We want to build a pair of collaborative robot arms on a column, seven axes an arm, for labs and small assembly shops that work at benches made for people. I expect 60 sets a year, and one set should cost us about €40,000 to build. Each arm has to carry 5 kg including the gripper, with its centre up to 50 mm beyond the tool face, and hold that with the arm stretched out level. I need at least 500 mm from shoulder to tool face, joints that reach 200°/s, and an elbow that folds at least 100°.

Shoulders should sit between 1.05 and 1.35 m above the floor. With the arms hanging, the whole thing must stay under 550 mm wide, and two people must be able to carry it, so 65 kg at most. Customers' floors will have four M12 anchors on a 380 mm square. It's for clean indoor rooms, so IP20 will do. People stand within reach, so it will be judged against ISO/TS 15066. If someone hits stop or the power fails, both arms have to stay where they are, load included.

The control cabinet exists already. It gives 48 V, 20 A peak for each arm (1,920 W in all), CAN FD and a separate 48 V, 2 A stop line, through one M23 connector. The grippers exist too. They centre on a 55 mm rim, take eight M3 screws on a 44 mm circle and a 3 mm pin, and need 48 V, 1 A and the bus through the middle of the flange.

## Design

**Five kilos at the end of a level arm**

I set the reach first: 266 mm of upper arm, 201 of forearm, 54 between the two wrist hinges and 56 to the tool face, 577 in all. The worst static pose is the arm straight and level. With the load's centre 50 mm beyond the face, it asks 5 × 9.81 × 0.627 = 31 N m of the shoulder. I estimate the links beyond the shoulder at 5.3 kg, centred 0.31 m out, which adds 16 N m. So the shoulder needs 47 N m. The elbow needs 5 × 9.81 × 0.361 = 18 N m plus about 4 for its own links. The wrist pitch needs 7.8 plus about 0.5, so 8.3 N m.

That gives three joint sizes: 60 N m for J1 and J2, 35 for J3 and J4, and 10 for J5 to J7. Peaks are twice that.

Gears come next. A planetary gearbox with 5 arc minutes of play at the shoulder would let the load wander 0.9 mm. Strain-wave reducers avoid that and are hollow, so the cable can run through them. With motors of 4,000 rpm, a ratio of 101 gives 4,000 / 101 × 6 = 238°/s. A ratio of 160 gives 150°/s and misses the 200. A ratio of 80 is faster, but the 0.8 N m shoulder motor would then give 0.8 × 80 × 0.74 = 47 N m, with nothing spare. At 101 it gives 60.

**Fourteen joints inside one budget**

A set has fourteen joints. If a complete joint costs €2,000, which is my assumption, they take €28,000 of the €40,000. I therefore buy reducers, frameless motors, brakes, encoders and bearings, and make the five simple parts round them: motor housing, front bell, rotor shaft, output tube and rear cap. All three sizes share one layout.

The motor housing's bores all open to the front, so one chucking turns them in line. The front bell is pressed into the same bore that centres the reducer. The rotor shaft is 42CrMo4, ground in steps. In the largest joint they run 20, 20.4, 24 and 25 mm from the front, so nothing is pressed over a seal's track. The output tube brings the output's angle back to a second encoder beside the motor's and keeps the cable off the spinning shaft. Each joint has its own round driver board under the cap.

Holding without power needs a spring-applied brake on every rotor. Through the gears they hold 1.2 × 101 = 121 N m, 0.6 × 101 = 61 and 0.16 × 101 = 16, against 47, 22 and 8.3 needed. The stop line alone feeds the brakes, so cutting it closes them with no processor involved.

**Hinges held on both sides**

A hinge carried only by its reducer puts all sideways bending on one crossed-roller bearing. I put J2, J4, J6 and J7 in forks instead, with a small ball bearing on each actuator's cap opposite the output. At J2 the two bearings are 77 mm apart. If the idler took the whole 47 N m it would see 610 N. In a hard stop at 120 N m it could see 1,560 N, and a 6803's static rating is about 1,570. That leaves no margin, but a larger bearing would need a thicker side plate and a longer journal on the cap, whose roof is 1.5 thick and has a window on either side. So this idler counts among the weak spots.

One side of each fork is a separate plate. The barrel goes in sideways, the plate slides over the idler, and it comes off again to reach the plugs.

The two J1 actuators lie in line in front of the column, 36 mm apart at the back. With 87 mm of length each and 79 from output face to shoulder centre, the shoulders land 368 mm apart and the set is 470 wide. The elbow axis lies 18 mm ahead of both limbs. The forearm's round end, of radius 36.5, then reaches only 18.5 ahead of the axis, which makes room for a fold of 120°.

For the wrist yaw I consider a push rod from the forearm. It saves an actuator's weight at the hand but adds rod joints with play and a pinch point. I drive it directly, with two 52 mm actuators crosswise in one body. Their bores of 52.1 lie on axes 54 apart and narrow to 42 where they cross, which leaves only a little over 2 mm of wall beside the crossing.

**Shells for 120 arms a year**

Each shell is needed at least 120 times a year. Dies for seven large shells would tie up money before the first sale, and the bearing and joint bores would still go to the mill. I mill them from 6061-T6 and anodise them. To keep the part count down, both arms use the same pieces. Only the elbow cheeks come in two hands, and each arm takes one of each.

The rolls, J3 and J5, sit between turned rings that are screwed radially into the shells. One screw of each mount ring is 8° out of step, so it fits one way. Stops are solid: a peg in a hidden groove at J1, lugs on the roll rings, and lugs between ribs inside the barrels of J4, J6 and J7, where no finger reaches. At J2 such a lug would sit beside the idler and load it with most of 120 / 0.042 = 2,900 N. There a tooth on the front end of the barrel runs in a groove of the yoke's solid ear, close to the crossed-roller bearing, and stops the swing 1° past its range each way. At 120 N m it bears 120 / 0.047 = 2,550 N on 16 mm², or 160 N/mm², and 6061-T6 yields at about 275. That is the mean: the tooth's end is rounded to 1.45 mm and the groove's to 1.95, so the contact would dent, and the ends have to be matched. A second tooth at the back lets the housing serve both arms. Its groove in the side plate is longer, so it carries nothing.

**A stand that would tip**

The shoulders can push back on the stand with 2 × 120 = 240 N m. Even if all 57 kg stood over the middle of a 450 mm base, it would resist with only 57 × 9.81 × 0.225 = 126 N m. Ballast is ruled out by the 65 kg limit, so the base relies on the floor anchors. It is a laser-cut steel plate, 15.88 thick and about 25 kg.

For the column, a steel tube of 100 × 100 × 5 weighs 18.5 kg and takes the set to 66. A thinner tube would pass, but it still needs pads welded on and machined. A slotted 100 mm aluminium profile weighs about 10 kg and takes the brackets on slot nuts, with two dowels each to set height and pitch.

**One cable down the arm**

Power, stop line and bus run from driver to driver, through the hollow bores of J1 to J5, where the cable twists. It is 4 mm thick down to the elbow and 2.6 beyond, behind a 6 A fuse. At the two wrist hinges a bush holds it on the axis, and an open arch of radius 11 takes the motion. It ends at a small board behind the tool flange, which has the gripper's socket and its own electronic fuse. The flange is an open ring, so the gripper's lead plugs straight in.

**Building and mending it**

Each actuator is built and zeroed on the bench. Then I work outward: column and base, slot nuts, brackets with J1, yokes, shoulder housings, upper arms, forearms, forks, wrists and hands. Covers follow, then the inlet, the stand's leads and the column's cap. Dowels carry each joint's zero into the arm. A worn actuator is changed whole.

**Against the brief**

- Payload, 5 kg with its centre 50 mm out: the motors' rated torque covers it, at 47 of 60, 22 of 35 and 8.3 of 10 N m, but the reducers' own limits aren't shown. Their maker must confirm these loads and the doubled peaks, or larger ones are needed. The link masses are estimates.
- Reach: met, 577 mm against 500.
- Speed: 238°/s by gearing, still to be tested under load. All seven joints at rated torque and full speed would put out 914 W and draw over 1,200, against 960 an arm, so the controller must share the power.
- Elbow: met, 120° against 100.
- Shoulder height and width: met, 1,200 (1,050 to 1,350) and 470 mm (under 550).
- Mass: met on an estimate of 57 kg against 65.
- Floor anchors, gripper fit, M23 connector and supply voltage: met, with 13.5 mm holes on a 380 square, a 55 rim, eight M3 and a 3 mm pin hole on 44, an M23 inlet and 48 V drives.
- Stop line and CAN FD: the brakes take 74 / 48 = 1.5 of 2 A, and the gate supplies' share has to be added. The bus is to be tested.
- IP20: to be tested. The open wrist allows no more.
- Holding on stop or power loss: to be tested. By rating, each brake holds at least 1.9 times its static load. Falling at full speed, the arm would still run on 24.5 / (121 − 47) = 0.33 rad, so its speed must be limited.
- ISO/TS 15066: missed, until the stops have buffers and J2, J4, J6 and J7 stronger idlers. Contact is to be tested as well, at a lower speed yet to be worked out: at full speed the load moves at 0.627 × 4.15 = 2.6 m/s, beyond the standard's contact limits. There are no torque sensors, so contact must be sensed from motor current and the two encoders.
- Cost: not costed. Quotes must show the €40,000 before release. Joints built from parts, three joint sizes, shared shells and no dies all serve it.

The weak spots are the idlers of J2, J4, J6 and J7 in a hard stop, and the end stops of all joints. J4's lug takes 70 / 0.037 = 1,900 N and passes nine tenths of it to a 6803, which is more than the 1,570 it is rated for. The lugs of J6 and J7 take 20 / 0.023 = 870 N each and pass on as large a share, to a 6702 rated for about 585. The stops have no buffers and take the drive's torque, not a blow at full speed, so the controller's limits must prevent one. Should those limits fail, people stand within reach, so no set may be released until J2, J4, J6 and J7 have stronger idlers, and every stop has a buffer that brings the loaded arm to rest from full speed within what stop and idler can bear. The model has neither. Two things have to be worked out: a cap whose roof bears a longer journal, and room for the buffers. At the shoulder, load and links carry ½ × 2.47 × 4.15² = 21 J. The rotor, which I estimate at 0.00004 kg m², turns at 419 rad/s and adds 3.5. At 120 N m that takes 24.5 / 120 = 0.20 rad, or 12°, even with the motor off, and the stops lie only 1 or 2° past the range. The life of the twisting cable also needs a test.

design.py (build123d, millimetres) builds the pieces and their assembly, and ends with product, the parts list, where each made piece names the folder of its shop programs. Its other words: bodies: what moves as one, the first standing still; joins: how the copies of a body hold; joints: a tree, each at 0 in the pose drawn; couples: gears, screws, belts and cables; cables: drawn only; order: each copy with the way it comes from, and how far; show: about six seconds of the product at work; stands: false if it is held, hung or bolted down; mounted: what a wall, door or bench holds; yearly: how many are made in a year; spec: the ratings, loads, sizes and flows of such a product; drives: what moves each axis; tools: tool points with their payload; tolerances: datums, sizes and fits that matter, by piece. Part 1 of 3:

FILE: design.py
"""Two seven-axis collaborative arms on a column. Both arms are built from the same pieces."""
import functools
import math
from contextlib import contextmanager
from types import SimpleNamespace

from build123d import *


# ---------------------------------------------------------------- skeleton
SHOULDER_HEIGHT = 1200
SHOULDER_X = 184  # from the middle of the column to each shoulder centre
UPPER_ARM = 266
ELBOW_OFFSET = 18  # the elbow axis lies ahead of upper arm and forearm
FOREARM = 201
WRIST = 54  # from the pitch axis to the yaw axis
HAND = 56  # from the yaw axis to the tool face
ELBOW_BEND = {"right": 40, "left": 30}
WRIST_BEND = 40
SHOULDER_RANGE, ELBOW_RANGE, PITCH_RANGE, YAW_RANGE = 170, 120, 70, 60  # from straight: one way at the elbow, each way at shoulder and wrist
RATIO = 101
JOINT_SPEED = 238  # degrees a second
PAYLOAD = 5

# ---------------------------------------------------------------- fits and fasteners
FIT = 0.04  # play of a pilot
STAND_FIT = 0.03  # play of the dowels in column and shoulder mount ring
GEAR_FIT = 0.01  # play of the pilot that centres a reducer on its motor
BOND = 0.04  # play of a bonded seat
SEAT = 0.025  # play of a bearing in its seat, where it slides or retaining compound holds it
RING_PLAY = 0.1  # play of a turned ring in its milled socket
GRIP = 0.02  # interference of a press fit
HEAVY_GRIP = 0.08  # the same in rubber or plastic
RUBBER_GRIP = 0.03  # a rubber bush without lips is this share over its hole
JOURNAL = 0.01  # a journal is so much over its bearing's bore
LEAD = 0.4  # lead-in chamfer
SEAM = 0.2  # gap round a cover
PITCH = {2: 0.4, 2.5: 0.45, 3: 0.5, 4: 0.7, 8: 1.25, 10: 1.5}
CLEAR = {2: 2.4, 2.5: 2.9, 3: 3.4, 4: 4.5, 8: 9, 10: 11}
HEAD = {2: 3.8, 2.5: 4.5, 3: 5.5, 4: 7, 8: 13}
COUNTERBORE = {2: 4.3, 2.5: 5, 3: 6, 4: 8}
SUNK_HEAD = 2.24  # a countersunk head, in diameters
SINK = 0.1  # a countersunk head lies so far under the face
GROMMET_WALL, GROMMET_LIP = 0.5, 0.4

# ---------------------------------------------------------------- harness
# Loose PTFE cores in a braided sleeve, which twist in the joints' bores: a CAN pair and the stop line, with 2 x 1 mm2 down to the elbow and 2 x 0.35 mm2 beyond.
TRUNK, BRANCH = 4, 2.6
CABLE_GRIP, GROOVE_W, CLIP_HIGH, CLIP_LONG, CLIP_LEAD = 4, 5, 3.3, 16, 1.7  # rubber grips and clips hold each lead in the link that it turns with
BUSH_SEAT, BUSH_FLANGE, BUSH_GRIP = 4, 1, 2  # a flanged bush holds the lead on the axis of each wrist hinge
ARCH_R, LAID_R = 11, 8  # the bends of a wrist lead: in its free arch, and where it lies still
SOCKETS = {  # each plug passes the bores of its lead
    "large": SimpleNamespace(length=8, width=14, height=4.2, plug=(12, 3.4), neck=(1.5, 6), pin=1.6, pin_at=(1.6, 4.2), amps=20),
    "small": SimpleNamespace(length=5, width=8, height=3.4, plug=(6.6, 2.4), neck=(1, 3.8), pin=0.9, pin_at=(1, 2.4), amps=6)}
SOCKET_WALL, LEAD_HIGH = 0.8, 2.2  # a lead leaves its plug so high over the board

# ---------------------------------------------------------------- actuators
BRAKES = {  # spring-applied; a spline is its teeth, minor and major diameter and width, and flats is the size across the shaft's two flats
    "90": SimpleNamespace(torque=1.2, watts=8, d=48, length=11, plate=1.5, disc=1.8, spline=(6, 23, 26, 6), flats=19.3,
                          pcd=42, angles=(30, 150, 270), screw=2.5, screw_length=12, seat=8, grams=(85, 6, 14)),
    "80": SimpleNamespace(torque=0.6, watts=6, d=48, length=9, plate=1.2, disc=1.5, spline=(6, 23, 26, 6), flats=19.3,
                          pcd=42, angles=(30, 150, 270), screw=2.5, screw_length=10, seat=5.5, grams=(70, 5, 11)),
    "52": SimpleNamespace(torque=0.16, watts=3, d=36, length=7, plate=1, disc=1, spline=(6, 15, 17, 4), flats=11.6,
                          pcd=30, angles=(10, 190), screw=2, screw_length=8, seat=4, grams=(32, 2, 4))}
A90 = SimpleNamespace(
    name="90", d=90, length=87, bore=14, tube_d=16, shaft_bore=17, rated=60, peak=120, gear=20, motor=0.8,
    out_d=64, out_pcd=52, out_screw=4, out_thread=9, out_angles=[22.5 + 45 * k for k in range(8)], out_pilot=36, dowel=3, dowel_angle=0,
    pilot=70, case_pcd=83, case_screw=3, case_count=8, case_length=40, rear_length=40, tie_count=4, tie_length=25,
    race_end=14, cup_d=51, gear_end=25, flange_end=37.5, body_d=76, stator_d=68, rotor_d=42, stack=13, end_turn=3.5, wave_w=6, case_seat=5.5, case_flange=8,
    bearing=(20, 27, 4), bearing_name="6704", front=(25, 32, 4), front_name="6705", seal_d=25, bell_seal=(24, 30), idler=(17, 26, 5), idler_name="6803", spigot_bore=14,
    washer=(4, 0.25), bell_gap=1, stack_gap=4, wall_gap=1, sill_drop=4, board="large", grams=dict(outer=235, inner=215, spline=150, cup=22, wave=55, stator=170, rotor=60))
A80 = SimpleNamespace(
    name="80", d=80, length=77, bore=14, tube_d=16, shaft_bore=17, rated=35, peak=70, gear=17, motor=0.5,
    out_d=56, out_pcd=44, out_screw=4, out_thread=9, out_angles=[22.5 + 45 * k for k in range(8)], out_pilot=32, dowel=3, dowel_angle=0,
    pilot=62, case_pcd=73.5, case_screw=3, case_count=8, case_length=35, rear_length=40, tie_count=4, tie_length=25,
    race_end=12, cup_d=43, gear_end=22, flange_end=34, body_d=67, stator_d=60, rotor_d=40, stack=11, end_turn=3.5, wave_w=6, case_seat=5.5, case_flange=8,
    bearing=(20, 27, 4), bearing_name="6704", front=(25, 32, 4), front_name="6705", seal_d=25, bell_seal=(24, 30), idler=(17, 26, 5), idler_name="6803", spigot_bore=14,
    washer=(4, 0.25), bell_gap=1, stack_gap=1.5, wall_gap=0.5, sill_drop=1.5, board="large", grams=dict(outer=155, inner=135, spline=115, cup=15, wave=35, stator=120, rotor=55))
A52 = SimpleNamespace(
    name="52", d=52, length=65, bore=8, tube_d=10, shaft_bore=10.5, rated=10, peak=20, gear=14, motor=0.14,
    out_d=37, out_pcd=32, out_screw=2, out_thread=7, out_angles=[90 * k + a for k in range(4) for a in (-22.5, 0, 22.5)], out_pilot=22, dowel=2, dowel_angle=45,
    pilot=41, case_pcd=46.5, case_screw=2.5, case_count=4, case_length=25, rear_length=30, tie_count=2, tie_length=20,
    race_end=9, cup_d=36, gear_end=17, flange_end=26, body_d=41, stator_d=36, rotor_d=23, stack=9, end_turn=2, wave_w=4, case_seat=6, case_flange=8,
    bearing=(12, 18, 4), bearing_name="6701", front=(15, 21, 4), front_name="6702", seal_d=16, bell_seal=(14, 18), idler=(15, 21, 4), idler_name="6702", spigot_bore=11,
    washer=(3, 0.2), bell_gap=0.5, stack_gap=0.5, wall_gap=0.5, sill_drop=1.5, board="small", grams=dict(outer=53, inner=48, spline=55, cup=9, wave=22, stator=46, rotor=17))
ACTUATORS = (A90, A80, A52)
BOARDS = {  # a socket is its size, radius, angle and offset to the side; the read head its radius, angle, length and width
    "large": SimpleNamespace(d=62, hole=17, pcd=55, screw=2.5, screw_length=6, post=4, angles=(68, 205, 292), window=45, window_at=11.1, window_corner=3.5,
                             sockets={"outer": ("large", 17, 0, 0), "service": ("large", 17, 0, 14.2), "inner": ("large", 25, 180, 0), "wrist": ("small", 25, -42, 0)},
                             lead_at=(27.5, 120), thermistor_at=(28, 134), lead_d=2.8, lead_r=26.5, brake_at=(27.5, 240), motor_ring=(29, 37), output_ring=25, head=(14, 235, 9, 8)),
    "small": SimpleNamespace(d=37, hole=10.4, pcd=30, screw=2, screw_length=4, post=3.2, angles=(90, 270), window=13, window_at=8.6, window_corner=1.7,
                             sockets={"outer": ("small", 12.5, 0, 0), "inner": ("small", 15.5, 180, 0)},
                             lead_at=(15, 135), thermistor_at=(16.7, 135), lead_d=2, lead_r=15, brake_at=(16.3, 50), motor_ring=(19, 25), output_ring=16, head=(9.2, 240, 7, 6))}
TOOL_BOARD = SimpleNamespace(d=38, hole=0, pcd=31, screw=2, screw_length=6, angles=(155, 335), sockets={"inner": ("small", 11, 90, 0), "tool": ("small", 14, 20, 0)})
READ_HEAD_T, READ_GAP = 1.1, 0.4
RING_T, RING_HUB, RING_STEP = 1, 1, 0.5  # the output encoder ring, its hub, and the tube's shoulder that it sits on
CAM_STEP = 0.4  # the wave generator's seat is so much thicker than the seal track that it passes
GUARD_WALL, GUARD_OVER, GUARD_PLAY = 1.2, 1.4, 0.3  # the guard in a first actuator's window; its floor lies so high over the board
BOARD_T = 1.6
CASE_FACE = 2  # the output stands so far proud of the case
PILOT_DEPTH = 2
SPIGOT = 4.5  # the cap's journal for an idler bearing
CAP_WALL, CAP_PLAY = 1.5, 1.2  # and the play round it of the link that turns
CAP_LAP, CAP_SCREWS = 6.5, (40, 160, 225, 320)  # uneven, so that the cap fits one way
IDLER_STEP = 0.2  # the cap's shoulder for the idler's inner ring
IDLER_FLOAT = 0.3  # the room behind its outer ring
CASE_DOWEL = 180  # its angle; it has the size of the case screws, and stands on their circle
SEAL_W = 3
SEAL_ROOM = 0.5  # between the bell's seal and the front bearing, whose inner ring turns
BELL_SET = 1.5  # the bell's rim lies so far, and SEAL_ROOM more, behind its hub's face, and leaves the bore to the reducer's pilot
WASHER_ROOM = 0.5  # for the wave washer that preloads the rotor's bearings
SPLINE_PLAY, BRAKE_GAP, BRAKE_RIM, BRAKE_NOTCH = 0.08, 0.2, 6, 4.8
REAR_WALL = 5.5
TIE_SEAT = 5.3
POST_STUD = 4
for a in ACTUATORS:
    a.pcb, a.brake = BOARDS[a.board], BRAKES[a.name]
    a.shaft_d = a.bearing[0]
    a.cam_seat = a.shaft_d + CAM_STEP
    a.ring_seat = a.tube_d - 2 * RING_STEP
    a.way_d = a.bore + 5
    a.bell_d = a.stator_d + 1
    a.bell_at = a.gear_end + a.bell_gap
    a.seal_at = a.bell_at - SEAL_ROOM
    a.bell_end = a.bell_at + SEAL_W + a.front[2]
    a.stack_at = a.bell_end + a.stack_gap
    a.wall_at = a.stack_at + a.stack + a.end_turn + a.wall_gap
    a.wall_end = a.wall_at + REAR_WALL
    a.wave_end = a.gear_end - 0.5
    a.cap_end = a.length - SPIGOT
    a.board_at = a.length - 12
    a.board_top = a.board_at + BOARD_T
    a.sill = a.board_at - a.sill_drop
    a.idler_floor = a.cap_end + IDLER_STEP + a.idler[2] + IDLER_FLOAT
    a.ring_end = a.board_at - (READ_HEAD_T + READ_GAP)
    a.shaft_at = a.race_end - 0.5
    a.shaft_end = a.ring_end - 1.5
    a.case_angles = [360 / a.case_count * (k + 0.5) for k in range(a.case_count)]
    a.tie_angles = [360 / a.tie_count * (k + 0.5) for k in range(a.tie_count)]

# ---------------------------------------------------------------- stand
BASE_W, BASE_T, BASE_CORNER, ANCHOR_PITCH, ANCHOR_D = 450, 15.88, 30, 380, 13.5
COLUMN_W, COLUMN_Y, SLOT_PITCH, SLOT_W, SLOT_LIP, SLOT_DEPTH, SLOT_ROOM = 100, 110, 50, 10.2, 4, 12, 19
BRACKET_R, COLUMN_TOP, COLUMN_CAP_T, CORE_D = 57, 55, 3.5, 8.5
COLUMN_LENGTH = SHOULDER_HEIGHT + COLUMN_TOP - BASE_T
COLUMN_FACE = COLUMN_Y - COLUMN_W / 2
CORES = [(x * SLOT_PITCH / 2, y * SLOT_PITCH / 2) for x in (-1, 1) for y in (-1, 1)]
BRACKET_WALL, BRACKET_FOOT, CLAW_X, CLAW_GAP = 12, 90, (89, 103), 31
BRACKET_BOLTS = [(COLUMN_Y + y, z) for y in (-SLOT_PITCH / 2, SLOT_PITCH / 2) for z in (-32, 32)]
BRACKET_DOWELS = [(COLUMN_Y, z) for z in (-42, 42)]  # they set each shoulder's height and pitch on the column
COLUMN_DOWELS = [(y - COLUMN_Y, SHOULDER_HEIGHT - BASE_T + z) for y, z in BRACKET_DOWELS]
MOUNT_D, MOUNT_T, MOUNT_PCD, MOUNT_ANGLES, MOUNT_DOWELS = 110, 7, 103, (45, 90, 135, 225, 270, 315), (-82, 82)
STOP_R, STOP_FOOT, STOP_W, STOP_ANGLES = 60, 3, 38, (-12, 12)
STOP_DOWELS = [(43, y) for y in (-8, 8)]
PEG_D, PEG_R, PEG_LONG, PEG_PLAY = 7, 38.5, 4, 0.5  # the stop block's peg runs in a groove of the yoke, under the mount ring and out of a finger's reach
INLET_X, INLET_D, INLET_FLANGE, INLET_T, INLET_PITCH = 76.5, 20, 25, 2.5, 19.8  # an M23 flange receptacle
INLET_SCREWS = [(INLET_X + x * INLET_PITCH / 2, z * INLET_PITCH / 2) for x in (-1, 1) for z in (-1, 1)]
LEAD_R, LEAD_PITCH, TIE_W = 15.5, 4.7, 3.6  # three leads leave each first actuator's plug
J1_FACE = CLAW_X[1] + CASE_FACE - SHOULDER_X  # from the shoulder centre

# ---------------------------------------------------------------- shoulder; x outward from its centre
EAR_R, EAR_Y, COVER_SEAT = 51, 41.5, 51
YOKE_BASE, YOKE_BASE_R, YOKE_RIM, YOKE_PLATE_END, YOKE_GRIP, YOKE_POCKET, EAR_GRIP = -70.5, 45, -55, -57, 12, 62, 4.5
YOKE_POCKET_FLAT = 28.5  # keeps the cutter's holder off the ear
YOKE_HORN = [(-47.3, 40), (-53, 60)]  # the bridge is cut back so far for the neck
YOKE_ROWS = [(YOKE_RIM, 56.4, -54, 54, 48, 48), (-44, 59.1, -52.7, 52.7, 35.5, 35.5), (-28, 60.5, -51.5, 51.5, 20, 20), (-10, 61, -EAR_R, EAR_R, 11.5, 11.5), (0, 61, -EAR_R, EAR_R, 10, 10)]
COVER_R, COVER_TOP, COVER_CORNER, COVER_ROOM = 44.5, 68.5, 5, 76
COVER_DOME = [(18, COVER_TOP), (COVER_R, 60.3), (58, 55.1)]  # an arc from the flat centre, which meets the yoke's skin all along the seam
COVER_FLANK = [(0, COVER_R), (-36, 33.5), (-54.5, 17.5)]  # two arcs run in to the tail
COVER_SCREWS = [(x, side * z, seat) for x, z, seat in ((30, 30, 58), (-34, 32, 57)) for side in (-1, 1)]  # each head lies in a notch at the seam
YOKE_PLATE_WEB = 6.5  # round the idler bearing
YOKE_PLATE_SCREWS = [(-52, z) for z in (-23, 23)]
YOKE_PLATE_DOWELS = [(-53, z) for z in (-13, 13)]
RIM_HOLE_Y, RIM_HOLES = 50, range(-60, 61, 30)  # tapped, round the side plate's rim, behind the groove of J2's stop
BARREL_R, BARREL_Y = 48.5, 40.5
RAISE_RANGE, RAISE_OVERRUN = (-22, 180), 1  # J2's swing from hanging, and how far past it the stop lies; a little further in, the neck would meet the yoke's bridge
TOOTH_R, TOOTH_W, TOOTH_HIGH, TOOTH_ARC, TRACK_DEEP = 46.95, 2.9, 6.5, 8, 6  # J2's stop: a tooth on each end of the barrel runs in a groove of the yoke
ARM_D, ARM_SEAM, SEAM_GAP, BAND = 90, 96.5, 0.6, 10.5
NECK_ROWS = [(-ARM_SEAM + BAND, -45.2, 45.2, -45.2, 45.2, 45, 45), (-78, -45, 45.4, -45, 45, 44.5, 44.5), (-68, -43.5, 45.6, -43.3, 43.3, 41, 41), (-55, -40, 45.9, -39.5, 39.5, 32, 32),
             (-42, -37, 46, -37, 37, 25, 25), (-5, -34, 46, -36, 36, 23, 23)]
NECK_BLEND, SCALLOP_BLEND, SCALLOP_LEDGE, TOE = 6, 7, 2.5, 0.1  # a scallop flattens to a ledge below, and ends just clear of the barrel above
FRONT_SCALLOP = [(27.5, 56.5), (30.5, 69), (35.5, 78), (46, 84.5)]  # half the neck's depth, at each radius from the barrel's axis
INNER_SCALLOP, INNER_TOE = [(-22, -49), (-25, -69), (-31, -78), (-46, -84.5)], 237  # x and z, and the angle at which it leaves the barrel; it clears the yoke's bridge
NECK_POCKET = (-18, 27, -24.5, 24.5, 13)
HATCH_Y, HATCH_Z, HATCH_STEP, HATCH_SEATS = 24.5, (-83, -22), -38, (36, 41)
HATCH_SCREWS = [(y, z) for y in (-20, 20) for z in (-78, -27.5)]

# ---------------------------------------------------------------- upper arm and elbow
ARM_ROWS = [(-UPPER_ARM, -30, 30, -28, 24, 25, 25), (-240, -33, 33, -30.5, 35, 30, 30), (-219, -35, 35, -32, 40.4, 33, 33), (-204, -37, 37, -33.3, 41.8, 35, 35), (-178, -41, 41, -40.8, 43, 37.5, 37.5),
            (-162, -42.8, 42.8, -44, 43.8, 39.5, 39.5), (-146, -44.2, 44.2, -45, 44.4, 41.7, 41.7), (-ARM_SEAM - BAND, -45.2, 45.2, -45.2, 45.2, 45, 45)]
ARM_FACET = [(-45.4, -106), (-42.7, -144), (-36.8, -178), (-28.8, -206), (-30.8, -219)]  # y and z down the front: a waist, and a skirt that overhangs the barrel
FACET_AXIS, ARM_BLEND = 32, 2.5  # the facet is crowned about an upright axis so far back
CREASE = [(-27.8, -220.05, 1.8), (-50, -216), (-50, -226.9)]  # the groove under the skirt; its floor runs out along the barrel
ARM_BORES = [(81, 0, -144), (77, 1, -162), (73, 2.5, -180), (68.5, 4.7, -194), (64, 6, -204), (51, 2, -221)]  # diameter, offset to the back and floor
ELBOW_WAY, ELBOW_WAY_D, ELBOW_TURN = (20, -2), 15, 22.5  # the cable's way into the barrel
ELBOW_R, ELBOW_X, ELBOW_EAR, ELBOW_EAR_T, CHEEK_X, CHEEK_END = 45, 35.5, 36.5, 5, 46.5, 73
ZERO_NOTCH = (3.4, 7.5, 0.6)  # width, length and depth, at the front of the elbow's barrel
FORE_D, FORE_SEAM = 73, 129.5
FORE_ROWS = [(-FORE_SEAM + BAND, 36.7, -18.7, 54.7, 36.3, 36.3), (-96, 39, -19, 53, 35, 35), (-CHEEK_END, 42.8, -19.5, 50.5, 29, 28), (-48, 45.5, -23.5, 47.8, 13, 16),
             (-28, CHEEK_X, -36, 46.2, 8.5, 9.5), (-12, CHEEK_X, -43.4, 45.3, 8, 8), (0, CHEEK_X, -ELBOW_R, ELBOW_R, 8, 8)]
FORE_FACET, FORE_LIP, ELBOW_ROOM = [(-16.5, -44), (-20, -92)], -26, 48
FORE_BORES = [(63, -92), (54, -53)]
EAR_OUTLINE = [(0, 0, 41), (2.5, -58, 5), (28, -58, 5)]  # under the cheeks
EAR_WAY, EAR_GROOVE = 17, 38.5  # the cable groove leans so many degrees to the back, and has its floor here
CHEEK_SEAT, CHEEK_TAIL_SEAT = 43, 39
CHEEK_SCREWS = [(37 * math.cos(k * math.pi / 3), 37 * math.sin(k * math.pi / 3)) for k in range(5)] + [(32.5, -40)]
CHEEK_TAIL_SCREWS = [(ELBOW_OFFSET + y, -68) for y in (-12, 12)]
IDLER_SCREWS, IDLER_DOWELS = [(2, -54), (29, -54)], [(10, -58), (21, -58)]
IDLER_BOSS_D, IDLER_BOSS = 34, 1  # it carries the shoulder behind the elbow's idler bearing

# ---------------------------------------------------------------- wrist
FORK_SEAM = FOREARM - FORE_SEAM  # above the pitch axis
FORK_X, FORK_GAP, FORK_R, FORK_ROOT, FORK_PLATE_END = 37.5, 30.5, 27.5, 30, 50
FORK_ROWS = [(0, FORK_X, FORK_R, 5, 1), (14, FORK_X, 28.3, 6, 2.6), (27.5, FORK_X, 29.5, 8.5, 4.2), (38, 37.4, 30.5, 16, 4.5), (50, 37.1, 33.7, 28, 2.4), (FORK_SEAM - BAND, 36.7, 36.55, 36.2, 0.15)]
FORK_LIP, FORK_CHAMFER = (29, 27.5), 57  # y and z of the straight lip over the slot; the chamfer above it rises so steeply, and runs out in the crown as a crescent
FORK_PLATE_SCREWS, FORK_PLATE_DOWELS = [(y, 42) for y in (-10, 10)], [(y, 36) for y in (-16, 16)]
FORK_PLATE_SEAT, FORK_WAY, FORK_WAY_D = 33, 44, 8.5
FORK_BORES = [(50, 53), (43, 36)]  # the lower one stows a loop of the lead
BODY_X, BODY_Y, WRIST_FACE, WRIST_GRIP, BODY_SLOT = 29.5, 28.5, FORK_GAP, 4.8, (16, 26.5, -43, -13)
TOOL_EAR, TOOL_EAR_Y, TOOL_EAR_R, TOOL_ROOT, TOOL_PLATE_END, BOSS_D, BOSS_Y = 29.3, 34.5, 25.5, -32, -42, 36, 37.5
TOOL_D, TOOL_FLANGE_T, TOOL_SPIGOT, TOOL_PCD, TOOL_SCREW_Z = 56, 1.5, 50, 44, -49.5
TOOL_FLOOR, TOOL_SLOT, TOOL_PLAY, TOOL_CHAMFER = -44, (8, -21, -40), 0.15, [(22, TOOL_ROOT), (31, -45)]
TOOL_MOUTH, TOOL_RECESS, TOOL_BORE, TOOL_LUG_D, TOOL_CORNER = 48, 4, 42, 6.4, 1.8  # the flange is an open ring; behind its mouth the wall is thicker, for the radial screws
TOOL_ROOM, TOOL_ROOM_FLOOR, TOOL_BOARD_SEAT = 40, -34, -37  # the cavity goes on into the yoke, and the board lies at its bottom
TOOL_PINS = (31, 59)  # a tool is centred on the rim, and clocked by a pin in a 3 H7 hole
TOOL_DOWEL = (22.5, TOOL_PINS[1])  # radius and angle
BOSS_HOLES, BODY_HOLE = [(x, 14) for x in (-7, 7)], (-25, 17.5 - WRIST)  # tapped, for a tool's hose clips
TOOL_LUGS = [45 * k for k in range(8)]
TOOL_RADIAL = [22.5 + 45 * k for k in range(8)]
TOOL_ROWS = [(-HAND + TOOL_FLANGE_T, 28, -28, 28, 27.5, 27.5), (-46.5, 28.1, -28.7, 28.7, 26.8, 26.8), (-38, 28.3, -33.6, 33.6, 18, 18), (-26, 27.3, -TOOL_EAR_Y, TOOL_EAR_Y, 8, 8),
             (-12, 26, -TOOL_EAR_Y, TOOL_EAR_Y, 3, 3), (0, TOOL_EAR_R, -TOOL_EAR_Y, TOOL_EAR_Y, 3, 3)]
TOOL_PLATE_SCREWS, TOOL_PLATE_DOWELS = [(x, -37) for x in (-14, 14)], [(x, -35.5) for x in (-8, 8)]

# ---------------------------------------------------------------- stops of elbow and wrist
# A lug on the idler plate swings between two ribs in the barrel, and meets them just past each end of the range
OVERRUN, HINGE_LUG, HINGE_RIB = 2, 16, 14  # degrees; each lug is turned so that the ribs stand between the case screws
J4_STOP = SimpleNamespace(toward=Vector(0, 0, -1).rotate(Axis.X, 15), swing=(-ELBOW_RANGE, 0), tip=66.5, corner=3.25)
J6_STOP = SimpleNamespace(toward=Vector(0, 0, 1).rotate(Axis.X, -30), swing=(-PITCH_RANGE, PITCH_RANGE), tip=57, corner=2.5)
J7_STOP = SimpleNamespace(toward=Vector(0, 0, -1).rotate(Axis.Y, 30), swing=(-YAW_RANGE, YAW_RANGE), tip=56, corner=2.5)

# ---------------------------------------------------------------- coupling rings of the two rolls; the seam is z = 0, the actuator below
ODD_SCREW = 8  # a dowel clocks each coupling; one screw of each mount ring stands so many degrees out of step, so that it fits one way
J3 = SimpleNamespace(name="Upper arm", drive=A80, shell=ARM_D, d=82, screw=4, screw_length=10, pocket=54, grip=4, out_length=12, lead=TRUNK, dowel_at=(0, -35),
                     out_radial=[15 + 30 * k for k in range(12)], mount_radial=[45 + 90 * k + a for k in range(4) for a in (-15, 15)], case_turn=22.5)
J5 = SimpleNamespace(name="Forearm", drive=A52, shell=FORE_D, d=66, screw=3, screw_length=8, pocket=48, grip=15, out_length=20, lead=BRANCH, dowel_at=(28.5, 0),
                     out_radial=[22.5 + 45 * k for k in range(8)], mount_radial=[22.5 + 45 * k for k in range(8)], case_turn=-90)
for j in (J3, J5):
    j.mount_radial[1] += ODD_SCREW
RING_GAP, RING_END, RADIAL_Z = 1.7, 10.5, 5.5
LUG_HIGH, LUG_LONG, LUG_INSET, LUG_SPAN, LUG_AT = 3, 6, 0.8, 8, 22.5  # the two rings' lugs meet at 172 degrees each way

TOP, SIDE, FRONT = Plane.XY, Plane.YZ, Plane.XZ  # heights run along +z, +x and -y
CUT, KEEP = Mode.SUBTRACT, Mode.INTERSECT
FAR = 300
HOLE_TABLE = []


# ================================================================ sketch and feature helpers
def polar(r, angle):
    return r * math.cos(math.radians(angle)), r * math.sin(math.radians(angle))


def circle_of(pcd, angles):
    return [polar(pcd / 2, angle) for angle in angles]


def broken(profile):
    """A profile of (r, z) corners; a third number is that corner's chamfer."""
    points = []
    for k, corner in enumerate(profile):
        for other in (profile[k - 1], profile[(k + 1) % len(profile)]) if len(corner) > 2 else (None,):
            share = corner[2] / math.dist(corner[:2], other[:2]) if other else 0
            points.append(tuple(corner[i] + (other[i] - corner[i]) * share if other else corner[i] for i in (0, 1)))
    return points


def ring(inner, outer, low, high, edge=0):
    """The profile of a plain ring, from its diameters."""
    return [(d / 2, z, edge) if edge else (d / 2, z) for d, z in ((inner, low), (outer, low), (outer, high), (inner, high))]


def half_section(profile, plane=TOP):
    """The sketch of a turned piece, beside the plane's z axis."""
    return Face(Wire.make_polygon([plane.from_local_coords((r, 0, z)) for r, z in broken(profile)]))


def turned(profile, plane=TOP):
    return Solid.revolve(half_section(profile, plane), 360, Axis(plane.origin, plane.z_dir))


def belt(wheels):
    """An outline that runs anticlockwise round (x, y, r) wheels; a negative r is a hollow, none a sharp corner."""
    wheels = [(Vector(w[0], w[1]), w[2] if len(w) > 2 else 0) for w in wheels]
    spans = []
    for (p, r), (q, s) in zip(wheels, wheels[1:] + wheels[:1]):
        heading = math.atan2(q.Y - p.Y, q.X - p.X) + math.asin((r - s) / (q - p).length)
        right = Vector(math.sin(heading), -math.cos(heading))
        spans.append((p + right * r, q + right * s, Vector(math.cos(heading), math.sin(heading))))
    edges = []
    for (a, b, way), (c, _, _) in zip(spans, spans[1:] + spans[:1]):
        edges.append(Edge.make_line(a, b))
        if (c - b).length > 1e-6:
            edges.append(Edge.make_tangent_arc(b, way, c))
    return Face(Wire(edges))


def oblong(x0, x1, y0, y1, r=0):
    return belt([(x0 + r, y0 + r, r), (x1 - r, y0 + r, r), (x1 - r, y1 - r, r), (x0 + r, y1 - r, r)])


def slot(width, a, b):
    return belt([(*a, width / 2), (*b, width / 2)])


def arc_slot(r, width, start, end):
    """A slot on an arc round the origin, between the angles of its ends' centres."""
    near, far, middle, cap = r - width / 2, r + width / 2, (start + end) / 2, math.degrees(width / 2 / r)
    return Face(Wire([Edge.make_three_point_arc(polar(far, start), polar(far, middle), polar(far, end)),
                      Edge.make_three_point_arc(polar(far, end), polar(r, end + cap), polar(near, end)),
                      Edge.make_three_point_arc(polar(near, end), polar(near, middle), polar(near, start)),
                      Edge.make_three_point_arc(polar(near, start), polar(r, start - cap), polar(far, start))]))


def disc(d, at=(0, 0)):
    return Face(Wire.make_circle(d / 2, Plane(origin=(*at, 0))))


def sector(r, start, end, corner):
    """A slice of a disc between two angles, with its outer corners rounded."""
    a, b, c = (polar(r, angle) for angle in (start, (start + end) / 2, end))
    face = Face(Wire([Edge.make_line((0, 0), a), Edge.make_three_point_arc(a, b, c), Edge.make_line(c, (0, 0))]))
    return face.fillet_2d(corner, [vertex for vertex in face.vertices() if Vector(vertex).length > r / 2])


def blended(sketch, r):
    """The sketch with its sharp corners rounded, as a cutter leaves them."""
    face = sketch.faces()[0]
    corners = []
    for vertex in face.outer_wire().vertices():
        point = Vector(vertex)
        ways = [edge.tangent_at(k) for edge in face.outer_wire().edges() for k in (0, 1) if (edge.position_at(k) - point).length < 1e-5]
        if abs(ways[0].dot(ways[1])) < 0.999:
            corners.append(vertex)
    return face.fillet_2d(r, corners)


def prism(sketch, plane, low, high):
    low, high = sorted((low, high))
    return Solid.extrude(plane.offset(low) * sketch.faces()[0], plane.z_dir * (high - low))


def block(x0, x1, y0, y1, z0, z1):
    return prism(oblong(*sorted((x0, x1)), *sorted((y0, y1))), TOP, z0, z1)


def facing(plane, height, points, side=1):
    """Places for holes and screws at points of a plane; their z looks out of the face, to that side."""
    return [Plane(plane.from_local_coords((*p, height)), plane.x_dir, plane.z_dir * side).location for p in points]


def radial(d, z, angles):
    """Places round a cylinder, looking outward."""
    return [Plane((*polar(d / 2, angle), z), (0, 0, 1), (*polar(1, angle), 0)).location for angle in angles]


def hole(d, depth):
    """A through hole below z = 0. At a thread's major diameter it is tapped; a size in hundredths is reamed."""
    return SimpleNamespace(kind="through", d=d, depth=depth, profile=[(0, 0), (d / 2, 0), (d / 2, -depth), (0, -depth)])


def tapped(d, depth):
    """A blind thread, over its tap drill's hole and point."""
    core, floor = (d - PITCH[d]) / 2, depth + 3 * PITCH[d]
    return SimpleNamespace(kind="tapped", d=d, depth=depth, drilled=floor, profile=[(0, 1), (d / 2, 1), (d / 2, -depth), (core, -depth), (core, -floor), (0, -floor - 0.6 * core)])


def reamed(d, depth):
    floor = depth + 0.8
    return SimpleNamespace(kind="reamed", d=d, depth=depth, drilled=floor, profile=[(0, 1), (d / 2, 1), (d / 2, -floor), (0, -floor - 0.3 * d)])


def counterbored(d, depth, above=12):
    """For a cap screw whose head bears on z = 0."""
    r, shank = COUNTERBORE[d] / 2, CLEAR[d] / 2
    return SimpleNamespace(kind="counterbored", d=2 * shank, depth=depth, head=2 * r, profile=[(0, above), (r, above), (r, 0), (shank, 0), (shank, -depth), (0, -depth)])


def countersunk(d, depth, above=1.5):
    """For a countersunk screw whose top is z = 0; the cone runs on so far above it."""
    r, shank = SUNK_HEAD * d / 2, CLEAR[d] / 2
    return SimpleNamespace(kind="countersunk", d=2 * shank, depth=depth, head=2 * r, above=above,
                           profile=[(0, above), (r + above, above), (shank, shank - r), (shank, -depth), (0, -depth)])


def drill(feature, places):
    """Takes the hole out of the piece in hand at each place, and notes it in the hole table."""
    HOLE_TABLE.extend((feature, place) for place in places)
    tool = turned(feature.profile)
    add([place * tool for place in places], mode=CUT)


def even(rows, count):
    """Rows at even steps, on curves through the given ones that never overshoot them."""
    steps = [b[0] - a[0] for a, b in zip(rows, rows[1:])]
    rates = [[(v - u) / h for u, v in zip(a, b)] for a, b, h in zip(rows, rows[1:], steps)]
    slopes = [rates[0], *([2 * p * q / (p + q) if p * q > 0 else 0 for p, q in zip(a, b)] for a, b in zip(rates, rates[1:])), rates[-1]]
    out = []
    for i in range(count):
        s, k = i * sum(steps) / (count - 1), 0
        while k < len(steps) - 1 and s > steps[k]:
            s, k = s - steps[k], k + 1
        t, h = s / steps[k], steps[k]
        out.append([(1 + 2 * t) * (1 - t) ** 2 * u + t * (1 - t) ** 2 * h * p + t * t * (3 - 2 * t) * v + t * t * (t - 1) * h * q
                    for u, v, p, q in zip(rows[k], rows[k + 1], slopes[k], slopes[k + 1])])
    return out


def fork_section(half, low, high, r_low, r_high):
    r_low, r_high = (min(r, half - 0.2, (high - low) / 2 - 0.2) for r in (r_low, r_high))
    return belt([(r_low - half, low + r_low, r_low), (half - r_low, low + r_low, r_low), (half - r_high, high - r_high, r_high), (r_high - half, high - r_high, r_high)])


def crowned_section(half, high, r, crown):
    """Two flat sides; front and back are arcs that rise by the crown over the round corners."""
    x, y = half - r, high - r
    reach = (x * x + crown * crown) / (2 * crown)
    u, v = x + r * x / reach, y + r * (reach - crown) / reach
    upper = [Edge.make_tangent_arc((half, y), (0, 1), (u, v)), Edge.make_three_point_arc((u, v), (0, high + crown), (-u, v)),
             Edge.make_tangent_arc((-u, v), (crown - reach, -x), (-half, y)), Edge.make_line((-half, y), (-half, -y))]
    return Face(Wire(upper + [edge.rotate(Axis.Z, 180) for edge in upper]))


def fork_skin(rows, plane, count=9, section=fork_section):
    """Rows (height and the section's sizes) lofted along the plane's normal, and closed at height 0 by a half barrel about its x axis."""
    end = next(row for row in rows if row[0] == 0)
    limb = Solid.make_loft([plane.offset(row[0]) * section(*row[1:]).outer_wire() for row in even(rows, count)])
    side = section(*end[1:]).intersect(oblong(-FAR, FAR, 0, FAR)).faces()[0]
    barrel = Solid.revolve(plane * side, 180, Axis(plane.origin, plane.x_dir * (1 if rows[0][0] < 0 else -1)))
    return limb.fuse(barrel)


def tube_skin(rows, seam, count=14):
    """Rows (z, x0, x1, y0, y1, corner radius at x0, at x1) as one smooth loft, whose seam lies on its axis of symmetry."""
    wires = []
    for z, x0, x1, y0, y1, r0, r1 in even(rows, count):
        r0, r1 = (min(r, (x1 - x0) / 2 - 0.01, (y1 - y0) / 2 - 0.01) for r in (r0, r1))
        rim = belt([(x1 - r1, y1 - r1, r1), (x0 + r0, y1 - r0, r0), (x0 + r0, y0 + r0, r0), (x1 - r1, y0 + r1, r1)]).outer_wire()
        start = rim.param_at_point((x0, (y0 + y1) / 2) if seam == "x" else ((x0 + x1) / 2, y1))
        points = [rim.position_at((start + k / 24) % 1) + Vector(0, 0, z) for k in range(24)]
        wires.append(Wire([Edge.make_spline(points, periodic=True, parameters=list(range(25)))]))
    return Solid.make_loft(wires)


# ================================================================ skins, from which links and covers are cut
@functools.cache
def yoke_skin():
    base = fork_section(YOKE_BASE_R, -YOKE_BASE_R, *[YOKE_BASE_R] * 3)
    with BuildPart() as skin:
        add(fork_skin(YOKE_ROWS, SIDE))
        loft([SIDE.offset(YOKE_BASE) * base, SIDE.offset(YOKE_RIM) * fork_section(*YOKE_ROWS[0][1:])], ruled=True)
    return skin.part


def tee(limb, barrel, blend):
    """A limb that runs into a barrel, blended all round."""
    with BuildPart() as skin:
        add([limb, barrel])
        flank = skin.faces().filter_by(GeomType.BSPLINE)[0]
        fillet([edge for edge in flank.edges() if edge.bounding_box().size.Z > 0.1 and any(edge.is_same(e) for f in skin.faces().filter_by(GeomType.CYLINDER) for e in f.edges())], blend)
    return skin.part


def scallop(toe, flank, heading, *beyond):
    """The section of a scoop: a blend from its toe on a barrel, which runs on into a spline with that heading, and is closed outside the piece."""
    blend = Edge.make_tangent_arc(flank[0], -Vector(heading), toe)
    with BuildLine() as outline:
        add(blend)
        Spline(*flank, tangents=[heading, Vector(flank[-1]) - Vector(flank[-2]) - Vector(heading) * SCALLOP_LEDGE])
        Polyline(flank[-1], *beyond, toe)
    return Face(outline.wire())


@functools.cache
def shoulder_skin():
    (y, _), (_, reach), toe = FRONT_SCALLOP[0], FRONT_SCALLOP[-1], BARREL_R + 2 * TOE
    front = scallop((y + SCALLOP_BLEND, toe), FRONT_SCALLOP, (0, 1), (60, reach), (60, toe))
    inner = scallop(polar(BARREL_R, INNER_TOE), INNER_SCALLOP, (0, -1), (-60, INNER_SCALLOP[-1][1]), (-60, 0), (0, 0)).cut(disc(2 * (BARREL_R + TOE)))
    with BuildPart() as skin:
        add(tee(tube_skin(NECK_ROWS, "x"), prism(Rot(0, 0, 90) * disc(2 * BARREL_R), FRONT, -70, 70), NECK_BLEND))
        add(prism(inner, FRONT, -60, 60), mode=CUT)
        for side in (1, -1):
            revolve(Plane((0, 0, 0), (0, side, 0), (side, 0, 0)) * front, Axis.Y, mode=CUT)
        add([prism(disc(2 * EAR_R), FRONT, side * BARREL_Y, side * 80) for side in (1, -1)], mode=CUT)
        add(prism(disc(ARM_D - 0.2), TOP, -ARM_SEAM + SEAM_GAP / 2, -ARM_SEAM + BAND))
    return skin.part


@functools.cache
def upper_arm_skin():
    centre, upright, (top, *_, hem) = Pos(-ELBOW_OFFSET, -UPPER_ARM), Axis((0, FACET_AXIS, 0), (0, 0, 1)), ARM_FACET
    with BuildSketch(SIDE) as section:
        with BuildLine():
            Spline(*ARM_FACET)
            Polyline(hem, (hem[0], -UPPER_ARM), (-70, -UPPER_ARM), (-70, top[1]), top)
        make_face()
    with BuildPart() as facet:
        revolve(section.sketch.face().rotate(upright, -45), upright, 90)
        add(prism(centre * disc(2 * (ELBOW_R + TOE)), SIDE, -FAR, FAR), mode=CUT)
    with BuildPart() as skin:
        add(tee(tube_skin(ARM_ROWS, "y"), prism(centre * Rot(0, 0, -90) * disc(2 * ELBOW_R), SIDE, -60, 60), ARM_BLEND))
        add(facet.part, mode=CUT)
        add(prism(belt(CREASE), SIDE, -FAR, FAR), mode=CUT)
        add([block(side * ELBOW_X, side * 80, -80, 80, -UPPER_ARM - 60, -UPPER_ARM + 50) for side in (1, -1)], mode=CUT)
        add(prism(disc(ARM_D - 0.2), TOP, -ARM_SEAM - SEAM_GAP / 2, -ARM_SEAM - BAND))
    return skin.part


@functools.cache
def forearm_skin():
    with BuildPart() as skin:
        add(fork_skin(FORE_ROWS, TOP, 13))
        add(prism(disc(FORE_D - 0.2, (0, ELBOW_OFFSET)), TOP, -FORE_SEAM + SEAM_GAP / 2, -FORE_SEAM + BAND))
    return skin.part


@functools.cache
def wrist_skin():
    with BuildPart() as skin:
        add(fork_skin(FORK_ROWS, TOP, 13, crowned_section))
        add(prism(disc(FORE_D - 0.2), TOP, FORK_SEAM - BAND, FORK_SEAM - SEAM_GAP / 2))
    return skin.part


@functools.cache
def tool_skin():
    rows = [(z, high, -half, half, r0, r1) for z, half, _, high, r0, r1 in TOOL_ROWS]
    with BuildPart() as skin:
        add(fork_skin(rows, TOP.rotated((0, 0, 90)), 13))
        add([turned([(0, TOOL_EAR_Y - 1), (BOSS_D / 2 + 1, TOOL_EAR_Y - 1), (BOSS_D / 2 + 1, BOSS_Y, 1.2), (0, BOSS_Y)], plane) for plane in (FRONT, -FRONT)])
    return skin.part


def motor_housing_profile(a):
    lap = a.body_d / 2 - CAP_WALL - FIT / 2
    seat_end = a.wall_at + a.bearing[2] + WASHER_ROOM
    seat = (a.bearing[1] + SEAT) / 2
    return [(a.bell_d / 2, a.gear_end, 0.3), (a.d / 2, a.gear_end, LEAD), (a.d / 2, a.flange_end, LEAD), (a.body_d / 2, a.flange_end),
            (a.body_d / 2, a.wall_end - CAP_LAP, 0.3), (lap, a.wall_end - CAP_LAP), (lap, a.wall_end, LEAD),
            (a.bearing[1] / 2 - 1, a.wall_end), (a.bearing[1] / 2 - 1, seat_end), (seat, seat_end), (seat, a.wall_at, 0.3),
            (a.stator_d / 2 - 1, a.wall_at), (a.stator_d / 2 - 1, a.stack_at + a.stack), ((a.stator_d + BOND) / 2, a.stack_at + a.stack),
            ((a.stator_d + BOND) / 2, a.bell_at + BELL_SET + SEAL_W), (a.bell_d / 2, a.bell_at + BELL_SET + SEAL_W)]


def lead_way(pcb):
    return polar(pcb.lead_r, pcb.lead_at[1])


def cap_screws(a, under=0.15):
    return radial(a.body_d - 2 * under, a.wall_at + REAR_WALL / 2, CAP_SCREWS)


def brake_screws(a, height):
    return facing(TOP, a.wall_end + height, circle_of(a.brake.pcd, a.brake.angles))


def case_dowel(a, plane, depth, side):
    return facing(plane, depth, [polar(a.case_pcd / 2, CASE_DOWEL)], side)


def make_motor_housing(a):
    with BuildPart() as housing:
        revolve(half_section(motor_housing_profile(a)), Axis.Z)
        flange = a.flange_end - a.gear_end
        drill(hole(CLEAR[a.case_screw], flange), case_screws(a, TOP, a.gear_end, -1))
        drill(hole(a.case_screw, flange), facing(TOP, a.flange_end, circle_of(a.case_pcd, a.tie_angles)))
        drill(hole(a.case_screw - GRIP / 2, flange), case_dowel(a, TOP, a.flange_end, 1))
        drill(tapped(2, 5.3), cap_screws(a, CAP_WALL))
        drill(hole(a.pcb.screw, REAR_WALL), facing(TOP, a.wall_end, circle_of(a.pcb.pcd, a.pcb.angles)))
        drill(hole(a.pcb.lead_d + 2 * GROMMET_WALL, REAR_WALL), facing(TOP, a.wall_end, [lead_way(a.pcb)]))
        drill(hole(a.brake.screw, REAR_WALL), brake_screws(a, 0))
    return housing.part


def front_bell_profile(a):
    rim, hub, seat, seal, step = (a.bell_d + GRIP) / 2, a.front[1] / 2 + 2.5, (a.front[1] + SEAT) / 2, a.bell_seal[1] / 2, a.bell_at + SEAL_W
    return [(seal, a.seal_at, 0.3), (hub, a.seal_at, 0.3), (hub, a.bell_at + BELL_SET), (rim, a.bell_at + BELL_SET), (rim, step + BELL_SET, 0.3), (hub, step + BELL_SET),
            (hub, a.bell_end, 0.3), (seat, a.bell_end, 0.3), (seat, step), (seal, step)]


def make_front_bell(a):
    with BuildPart() as bell:
        revolve(half_section(front_bell_profile(a)), Axis.Z)
    return bell.part


def rotor_shaft_lands(a):
    """The ground diameters with their ends: inner seal track, wave generator's seat, bell seal's track, front and rear journal. Each part passes clear over those before its own."""
    cam_at, bearing_at = a.wave_end - a.wave_w - 0.5, a.bell_at + SEAL_W
    return [(a.shaft_d, a.shaft_at, cam_at), (a.cam_seat + JOURNAL, cam_at, a.wave_end), (a.bell_seal[0], a.wave_end, bearing_at),
            (a.front[0] + JOURNAL, bearing_at, a.bell_end), (a.shaft_d + JOURNAL, a.wall_at, a.shaft_end)]


def rotor_shaft_profile(a, stock=0):
    """Stock is what turning leaves on the ground diameters."""
    (nose, _, cam_at), (cam, _, _), (track, _, bearing_at), (front, _, _), (rear, _, _) = [(d / 2 + stock, low, high) for d, low, high in rotor_shaft_lands(a)]
    bore, collar, seat = a.shaft_bore / 2, a.front[0] / 2 + 0.9, a.shaft_d / 2 + 1.2
    return [(bore, a.shaft_at), (nose, a.shaft_at, 0.3 + stock), (nose, cam_at - CAM_STEP), (cam, cam_at), (cam, a.wave_end), (track, a.wave_end, 0.2 + stock), (track, bearing_at),
            (front, bearing_at, 0.15 + stock), (front, a.bell_end), (collar, a.bell_end), (collar, a.stack_at), (seat, a.stack_at), (seat, a.wall_at, 0.3),
            (rear, a.wall_at), (rear, a.shaft_end, 0.3 + stock), (bore, a.shaft_end)]


def make_rotor_shaft(a):
    with BuildPart() as shaft:
        revolve(half_section(rotor_shaft_profile(a)), Axis.Z)
        add([block(side * a.brake.flats / 2, side * FAR, -FAR, FAR, a.wall_end, FAR) for side in (1, -1)], mode=CUT)
    return shaft.part


def output_tube_profile(a):
    r, front, shoulder, end = a.tube_d / 2, PILOT_DEPTH + 0.5, a.ring_end - RING_T, a.ring_end + RING_HUB
    return [(a.bore / 2, front, 0.5), (r + 1.2, front), (r + 1.2, front + 1.5), (r, front + 1.5), (r, shoulder), (a.ring_seat / 2, shoulder), (a.ring_seat / 2, end, 0.2), (a.bore / 2, end)]


def make_output_tube(a):
    """Carries the output's angle back to its encoder, and shields the cable from the rotor."""
    with BuildPart() as tube:
        revolve(half_section(output_tube_profile(a)), Axis.Z)
    return tube.part


def rear_cap_profile(a):
    r, rim, roof, journal = a.body_d / 2, a.wall_end - CAP_LAP, a.cap_end - CAP_WALL, (a.idler[0] + JOURNAL) / 2
    shoulder, step = a.idler[0] / 2 + 0.9, a.cap_end + IDLER_STEP
    return [(r - CAP_WALL, rim, 0.3), (r, rim, 0.3), (r, a.cap_end, 0.8), (shoulder, a.cap_end), (shoulder, step), (journal, step), (journal, a.length, LEAD),
            (a.spigot_bore / 2, a.length, 0.6), (a.spigot_bore / 2, roof, 0.3), (r - CAP_WALL, roof)]


def cap_window(a, grow=0):
    return oblong(a.pcb.window_at - grow, a.d, -a.pcb.window / 2 - grow, a.pcb.window / 2 + grow, 1.7 + grow)

def make_rear_cap(a):
    """It stands on the housing's shoulder, clear of the board. The inner window leaves more than a plug's length before its socket, where the plug rises on its lead beside the idler bearing."""
    size, at, _, _ = a.pcb.sockets["inner"]
    socket = SOCKETS[size]
    with BuildPart() as cap:
        revolve(half_section(rear_cap_profile(a)), Axis.Z)
        add(prism(cap_window(a), TOP, a.sill, a.length), mode=CUT)
        add(prism(oblong(-at - socket.length / 2, -a.pcb.window_at, -socket.width / 2 - 0.5, socket.width / 2 + 0.5, a.pcb.window_corner), TOP, a.board_top, a.length), mode=CUT)
        drill(countersunk(2, CAP_WALL, 0.3), cap_screws(a))
    return cap.part


def make_window_guard(a):
    """An insulating tray in the window of a cap that stands in the open. Only the sockets come through its floor, and its skirt shuts the side."""
    d, floor = a.body_d - 2 * CAP_WALL - GUARD_PLAY, a.board_top + GUARD_OVER
    with BuildPart() as guard:
        extrude(TOP.offset(a.cap_end - CAP_WALL) * disc(d).intersect(cap_window(a, GUARD_WALL)).faces()[0], a.cap_end - a.sill, dir=(0, 0, -1))
        add(prism(cap_window(a), TOP, floor + GUARD_WALL, a.length), mode=CUT)
        add(prism(disc(d - 2 * GUARD_WALL), TOP, 0, floor), mode=CUT)
        with BuildSketch(TOP.offset(floor)):
            for which in ("outer", "service", "wrist"):
                s = SOCKETS[a.pcb.sockets[which][0]]
                with Locations(socket_place(a.pcb, which)):
                    Rectangle(s.length + 2 * GUARD_PLAY, s.width + 2 * GUARD_PLAY)
        extrude(amount=GUARD_WALL, mode=CUT)
    return guard.part


def make_board(pcb):
    with BuildPart() as board:
        with BuildSketch():
            Circle(pcb.d / 2)
            if pcb.hole:
                Circle(pcb.hole / 2, mode=CUT)
            with Locations(circle_of(pcb.pcd, pcb.angles)):
                Circle(pcb.screw / 2 + 0.1, mode=CUT)
            for which, (size, *_) in pcb.sockets.items():  # the two power pins of each socket
                x, y = SOCKETS[size].pin_at
                with Locations(socket_place(pcb, which)), Locations((x, y), (x, -y)):
                    Circle(SOCKETS[size].pin / 2, mode=CUT)
        extrude(amount=BOARD_T)
    return board.part


# ================================================================ bought actuator pieces
def plain(profile):
    with BuildPart() as piece:
        revolve(half_section(profile), Axis.Z)
    return piece.part


def make_grommet(hole_d, length):
    """Lines a hole that starts at z = 0, with a lip over each edge."""
    r, bore, lip = (hole_d + HEAVY_GRIP) / 2, hole_d / 2 - GROMMET_WALL, hole_d / 2 + GROMMET_LIP
    return plain([(bore, -GROMMET_LIP, 0.2), (lip, -GROMMET_LIP, 0.2), (lip, 0), (r, 0), (r, length), (lip, length), (lip, length + GROMMET_LIP, 0.2), (bore, length + GROMMET_LIP, 0.2)])


def roller_track(a, gap):
    r, z = a.out_d / 2 + gap, (CASE_FACE + a.race_end) / 2
    return [(r, z - 1.5), (r + 1.5, z), (r, z + 1.5)]


def make_output_ring(a):
    """The inner ring of the reducer's crossed-roller bearing, with its rollers."""
    r, bore, collar, recess = a.out_d / 2, (a.tube_d + BOND) / 2, a.tube_d / 2 + 1.4, PILOT_DEPTH + 0.5
    with BuildPart() as output:
        revolve(half_section([(a.out_pilot / 2, 0, 0.3), (r, 0, 0.3), *roller_track(a, 0), (r, a.race_end - 1), (bore, a.race_end - 1), (bore, recess + 1.5),
                              (collar, recess + 1.5), (collar, recess), (a.out_pilot / 2, recess)]), Axis.Z)
        drill(hole(a.out_screw, a.out_thread), facing(TOP, 0, circle_of(a.out_pcd, a.out_angles), -1))
        drill(hole(a.dowel + BOND / 2, a.dowel + 2), facing(TOP, 0, [polar(a.out_pcd / 2, a.dowel_angle)], -1))
    return output.part


def make_outer_ring(a):
    r = a.out_d / 2 + 0.05
    with BuildPart() as outer:
        revolve(half_section([(r, 0.5), (a.pilot / 2, 0.5, 0.3), (a.pilot / 2, CASE_FACE), (a.d / 2, CASE_FACE, LEAD), (a.d / 2, a.race_end, 0.3), (r, a.race_end),
                              *roller_track(a, 0.05)[::-1]]), Axis.Z)
        for angles, seat in ((a.case_angles, a.case_seat), (a.tie_angles, TIE_SEAT)):
            drill(counterbored(a.case_screw, a.race_end, seat - CASE_FACE), facing(TOP, seat, circle_of(a.case_pcd, angles), -1))
        drill(hole(a.case_screw - GRIP / 2, a.dowel + 2), case_dowel(a, TOP, CASE_FACE, -1))
    return outer.part


def make_circular_spline(a):
    mesh, room, pilot, groove, end = a.cup_d / 2 + 0.2, a.cup_d / 2 + 2, (a.bell_d - GEAR_FIT) / 2, a.bell_d / 2 + 0.9, a.gear_end
    nose = a.bell_at + BELL_SET - 0.2
    mouth = [(mesh, nose)] if mesh < pilot - 1 else [(pilot - 1, nose), (pilot - 1, end), (mesh, end)]
    with BuildPart() as spline:
        revolve(half_section([(room, a.race_end), (a.d / 2, a.race_end, 0.3), (a.d / 2, end, 0.3), (groove + 1.35, end), (groove + 1.35, end - 0.8), (groove, end - 0.8), (groove, end),
                              (pilot, end), (pilot, nose, 0.2), *mouth, (mesh, a.wave_end - a.wave_w), (room, a.wave_end - a.wave_w)]), Axis.Z)
        drill(hole(CLEAR[a.case_screw], end), facing(TOP, end, circle_of(a.case_pcd, a.case_angles + a.tie_angles)))
    return spline.part


def make_flexspline(a):
    """Its boss carries the inner lip seal, which keeps the grease out of the hollow shaft."""
    r, bore, boss, floor = a.cup_d / 2, a.seal_d / 2, a.seal_d / 2 + 2, a.race_end + 1
    return plain([(bore, a.race_end - 1), (boss, a.race_end - 1), (boss, floor), (r - 0.2, floor, 0.3), (r - 0.2, a.wave_end - a.wave_w), (r, a.wave_end - a.wave_w),
                  (r, a.wave_end), (r - 0.7, a.wave_end), (r - 0.7, floor + 0.5), (boss, floor + 0.5), (boss, floor + 1), (bore, floor + 1, 0.3)])


def make_wave_generator(a):
    """The cam in its flexible ball bearing. It is pressed on up to the shaft's shoulder, which sets the depth of the mesh."""
    r, bore, low, high = a.cup_d / 2 - 0.75, (a.cam_seat - GRIP) / 2, a.wave_end - a.wave_w, a.wave_end
    return plain([(bore, low), (r - 3.5, low), (r - 3.5, low + 1), (r - 1, low + 1), (r - 1, low), (r, low),
                  (r, high), (r - 1, high), (r - 1, high - 1), (r - 3.5, high - 1), (r - 3.5, high), (bore, high, 0.2)])


def make_stator(a):
    with BuildPart() as stator:
        with BuildSketch(TOP.offset(a.stack_at - a.end_turn)):
            with PolarLocations((a.stator_d + a.rotor_d) / 4 - 0.25, 12):
                Rectangle((a.stator_d - a.rotor_d) / 2 - 4, 0.25 * a.rotor_d)
        extrude(amount=a.stack + 2 * a.end_turn)
        revolve(half_section(ring(a.rotor_d + 1, a.stator_d, a.stack_at, a.stack_at + a.stack, 0.2)), Axis.Z)
    return stator.part


def make_magnet_rotor(a):
    return plain(ring(a.shaft_d + 2.4 + BOND, a.rotor_d, a.stack_at, a.stack_at + a.stack, 0.3))


def make_bearing_inner(size):
    bore, outside, width = size
    return plain(ring(bore, bore + 0.32 * (outside - bore), 0, width, 0.2))


def make_bearing_outer(size):
    bore, outside, width = size
    r, shield = outside / 2, (bore + 0.32 * (outside - bore)) / 2 + 0.03
    return plain([(shield, 0.3), (r - 1, 0.3), (r - 1, 0), (r, 0, 0.2), (r, width, 0.2), (r - 1, width), (r - 1, width - 0.3), (shield, width - 0.3)])


def make_lip_seal(shaft_d, bore_d):
    """Its lip looks toward the grease, at z = 0."""
    r, lip = bore_d / 2, shaft_d / 2
    return plain([(lip, 0.3), (lip + 0.6, 0.3), (lip + 0.9, 1.8), (r - 0.7, 1.8), (r - 0.7, 0), (r, 0), (r, SEAL_W), (lip + 0.5, SEAL_W)])


def make_wave_washer(size, waves, strip):
    """Its crests are drawn the strip's thickness into the outer ring that they press on."""
    rims = [Edge.make_spline([(*polar(d / 2, angle), WASHER_ROOM * math.sin(math.radians(waves / 2 * angle)) ** 2) for angle in range(0, 360, 15)], periodic=True)
            for d in (size[1] - 3, size[1] - 0.3)]
    with BuildPart() as washer:
        add(Solid.extrude(Face.make_surface_from_curves(*rims), (0, 0, -strip)))
    return washer.part


def make_o_ring(a):
    with BuildPart() as seal:
        Torus(a.bell_d / 2 + 1.5, 0.5)
    return seal.part


def make_brake_coil(a):
    """Coil, springs, armature and cover plate. The unit's own spacers set the gap in which the disc runs, and take the springs' force. Posts and motor lead pass the smallest in notches."""
    b = a.brake
    r, bore, low, high = b.d / 2, b.spline[2] / 2 + 0.5, a.wall_end, a.wall_end + b.length
    plate = high - b.plate
    armature = plate - b.disc - BRAKE_GAP
    with BuildPart() as brake:
        revolve(half_section([(bore, low), (r, low), (r, high), (bore, high), (bore, plate), (r - BRAKE_RIM, plate), (r - BRAKE_RIM, armature), (bore, armature)]), Axis.Z)
        drill(counterbored(b.screw, b.seat), brake_screws(a, b.seat))
        if a.pcb.pcd < b.d:
            add([prism(slot(BRAKE_NOTCH, polar(a.pcb.pcd / 2, angle), polar(b.d, angle)), TOP, low, high) for angle in (*a.pcb.angles, a.pcb.lead_at[1])], mode=CUT)
    return brake.part


def brake_spline(b, play=0):
    teeth, minor, major, width = b.spline
    tooth = disc(major + play).intersect(oblong(0, FAR, -(width + play) / 2, (width + play) / 2)).faces()[0]
    return disc(minor + play).fuse(*[Rot(0, 0, 360 / teeth * k) * tooth for k in range(teeth)]).clean()


def make_brake_hub(a):
    """It sits on the shaft's flats; its splines run out at the rear, so that the brake slides on."""
    b = a.brake
    bore, low, high = (a.shaft_d + BOND) / 2, a.wall_end + 0.5, a.wall_end + b.length
    with BuildPart() as hub:
        extrude(TOP.offset(low) * brake_spline(b), high - low, dir=(0, 0, 1))
        add(prism(disc(a.shaft_d + 2.4), TOP, a.wall_at + a.bearing[2], low))
        add(prism(disc(2 * bore), TOP, 0, high), mode=CUT)
        add([block(side * (b.flats + BOND) / 2, side * (bore + 0.3), -3, 3, low, high) for side in (1, -1)])
    return hub.part


def make_brake_disc(a):
    """It floats on the hub's splines, so that armature and cover plate grip both its faces."""
    b = a.brake
    with BuildPart() as rotor:
        with BuildSketch(TOP.offset(a.wall_end + b.length - b.plate - BRAKE_GAP / 2)):
            Circle(b.d / 2 - BRAKE_RIM - 0.5)
            add(brake_spline(b, SPLINE_PLAY), mode=CUT)
        extrude(amount=-b.disc)
    return rotor.part


def make_motor_encoder_ring(a):
    bore, (track, r) = (a.shaft_d + BOND) / 2, (d / 2 for d in a.pcb.motor_ring)
    low = a.wall_end + a.brake.length
    return plain([(bore, low), (bore + 1.1, low), (bore + 1.1, a.shaft_end - 0.7), (r, a.shaft_end - 0.7), (r, a.ring_end), (track, a.ring_end), (track, a.shaft_end), (bore, a.shaft_end)])


def make_output_encoder_ring(a):
    """The tube's shoulder sets its height and holds it square."""
    bore, r, low, top = (a.ring_seat + BOND) / 2, a.pcb.output_ring / 2, a.ring_end - RING_T, a.ring_end + RING_HUB
    return plain([(bore, low, 0.2), (r, low), (r, a.ring_end), (bore + 0.7, a.ring_end), (bore + 0.7, top), (bore, top)])
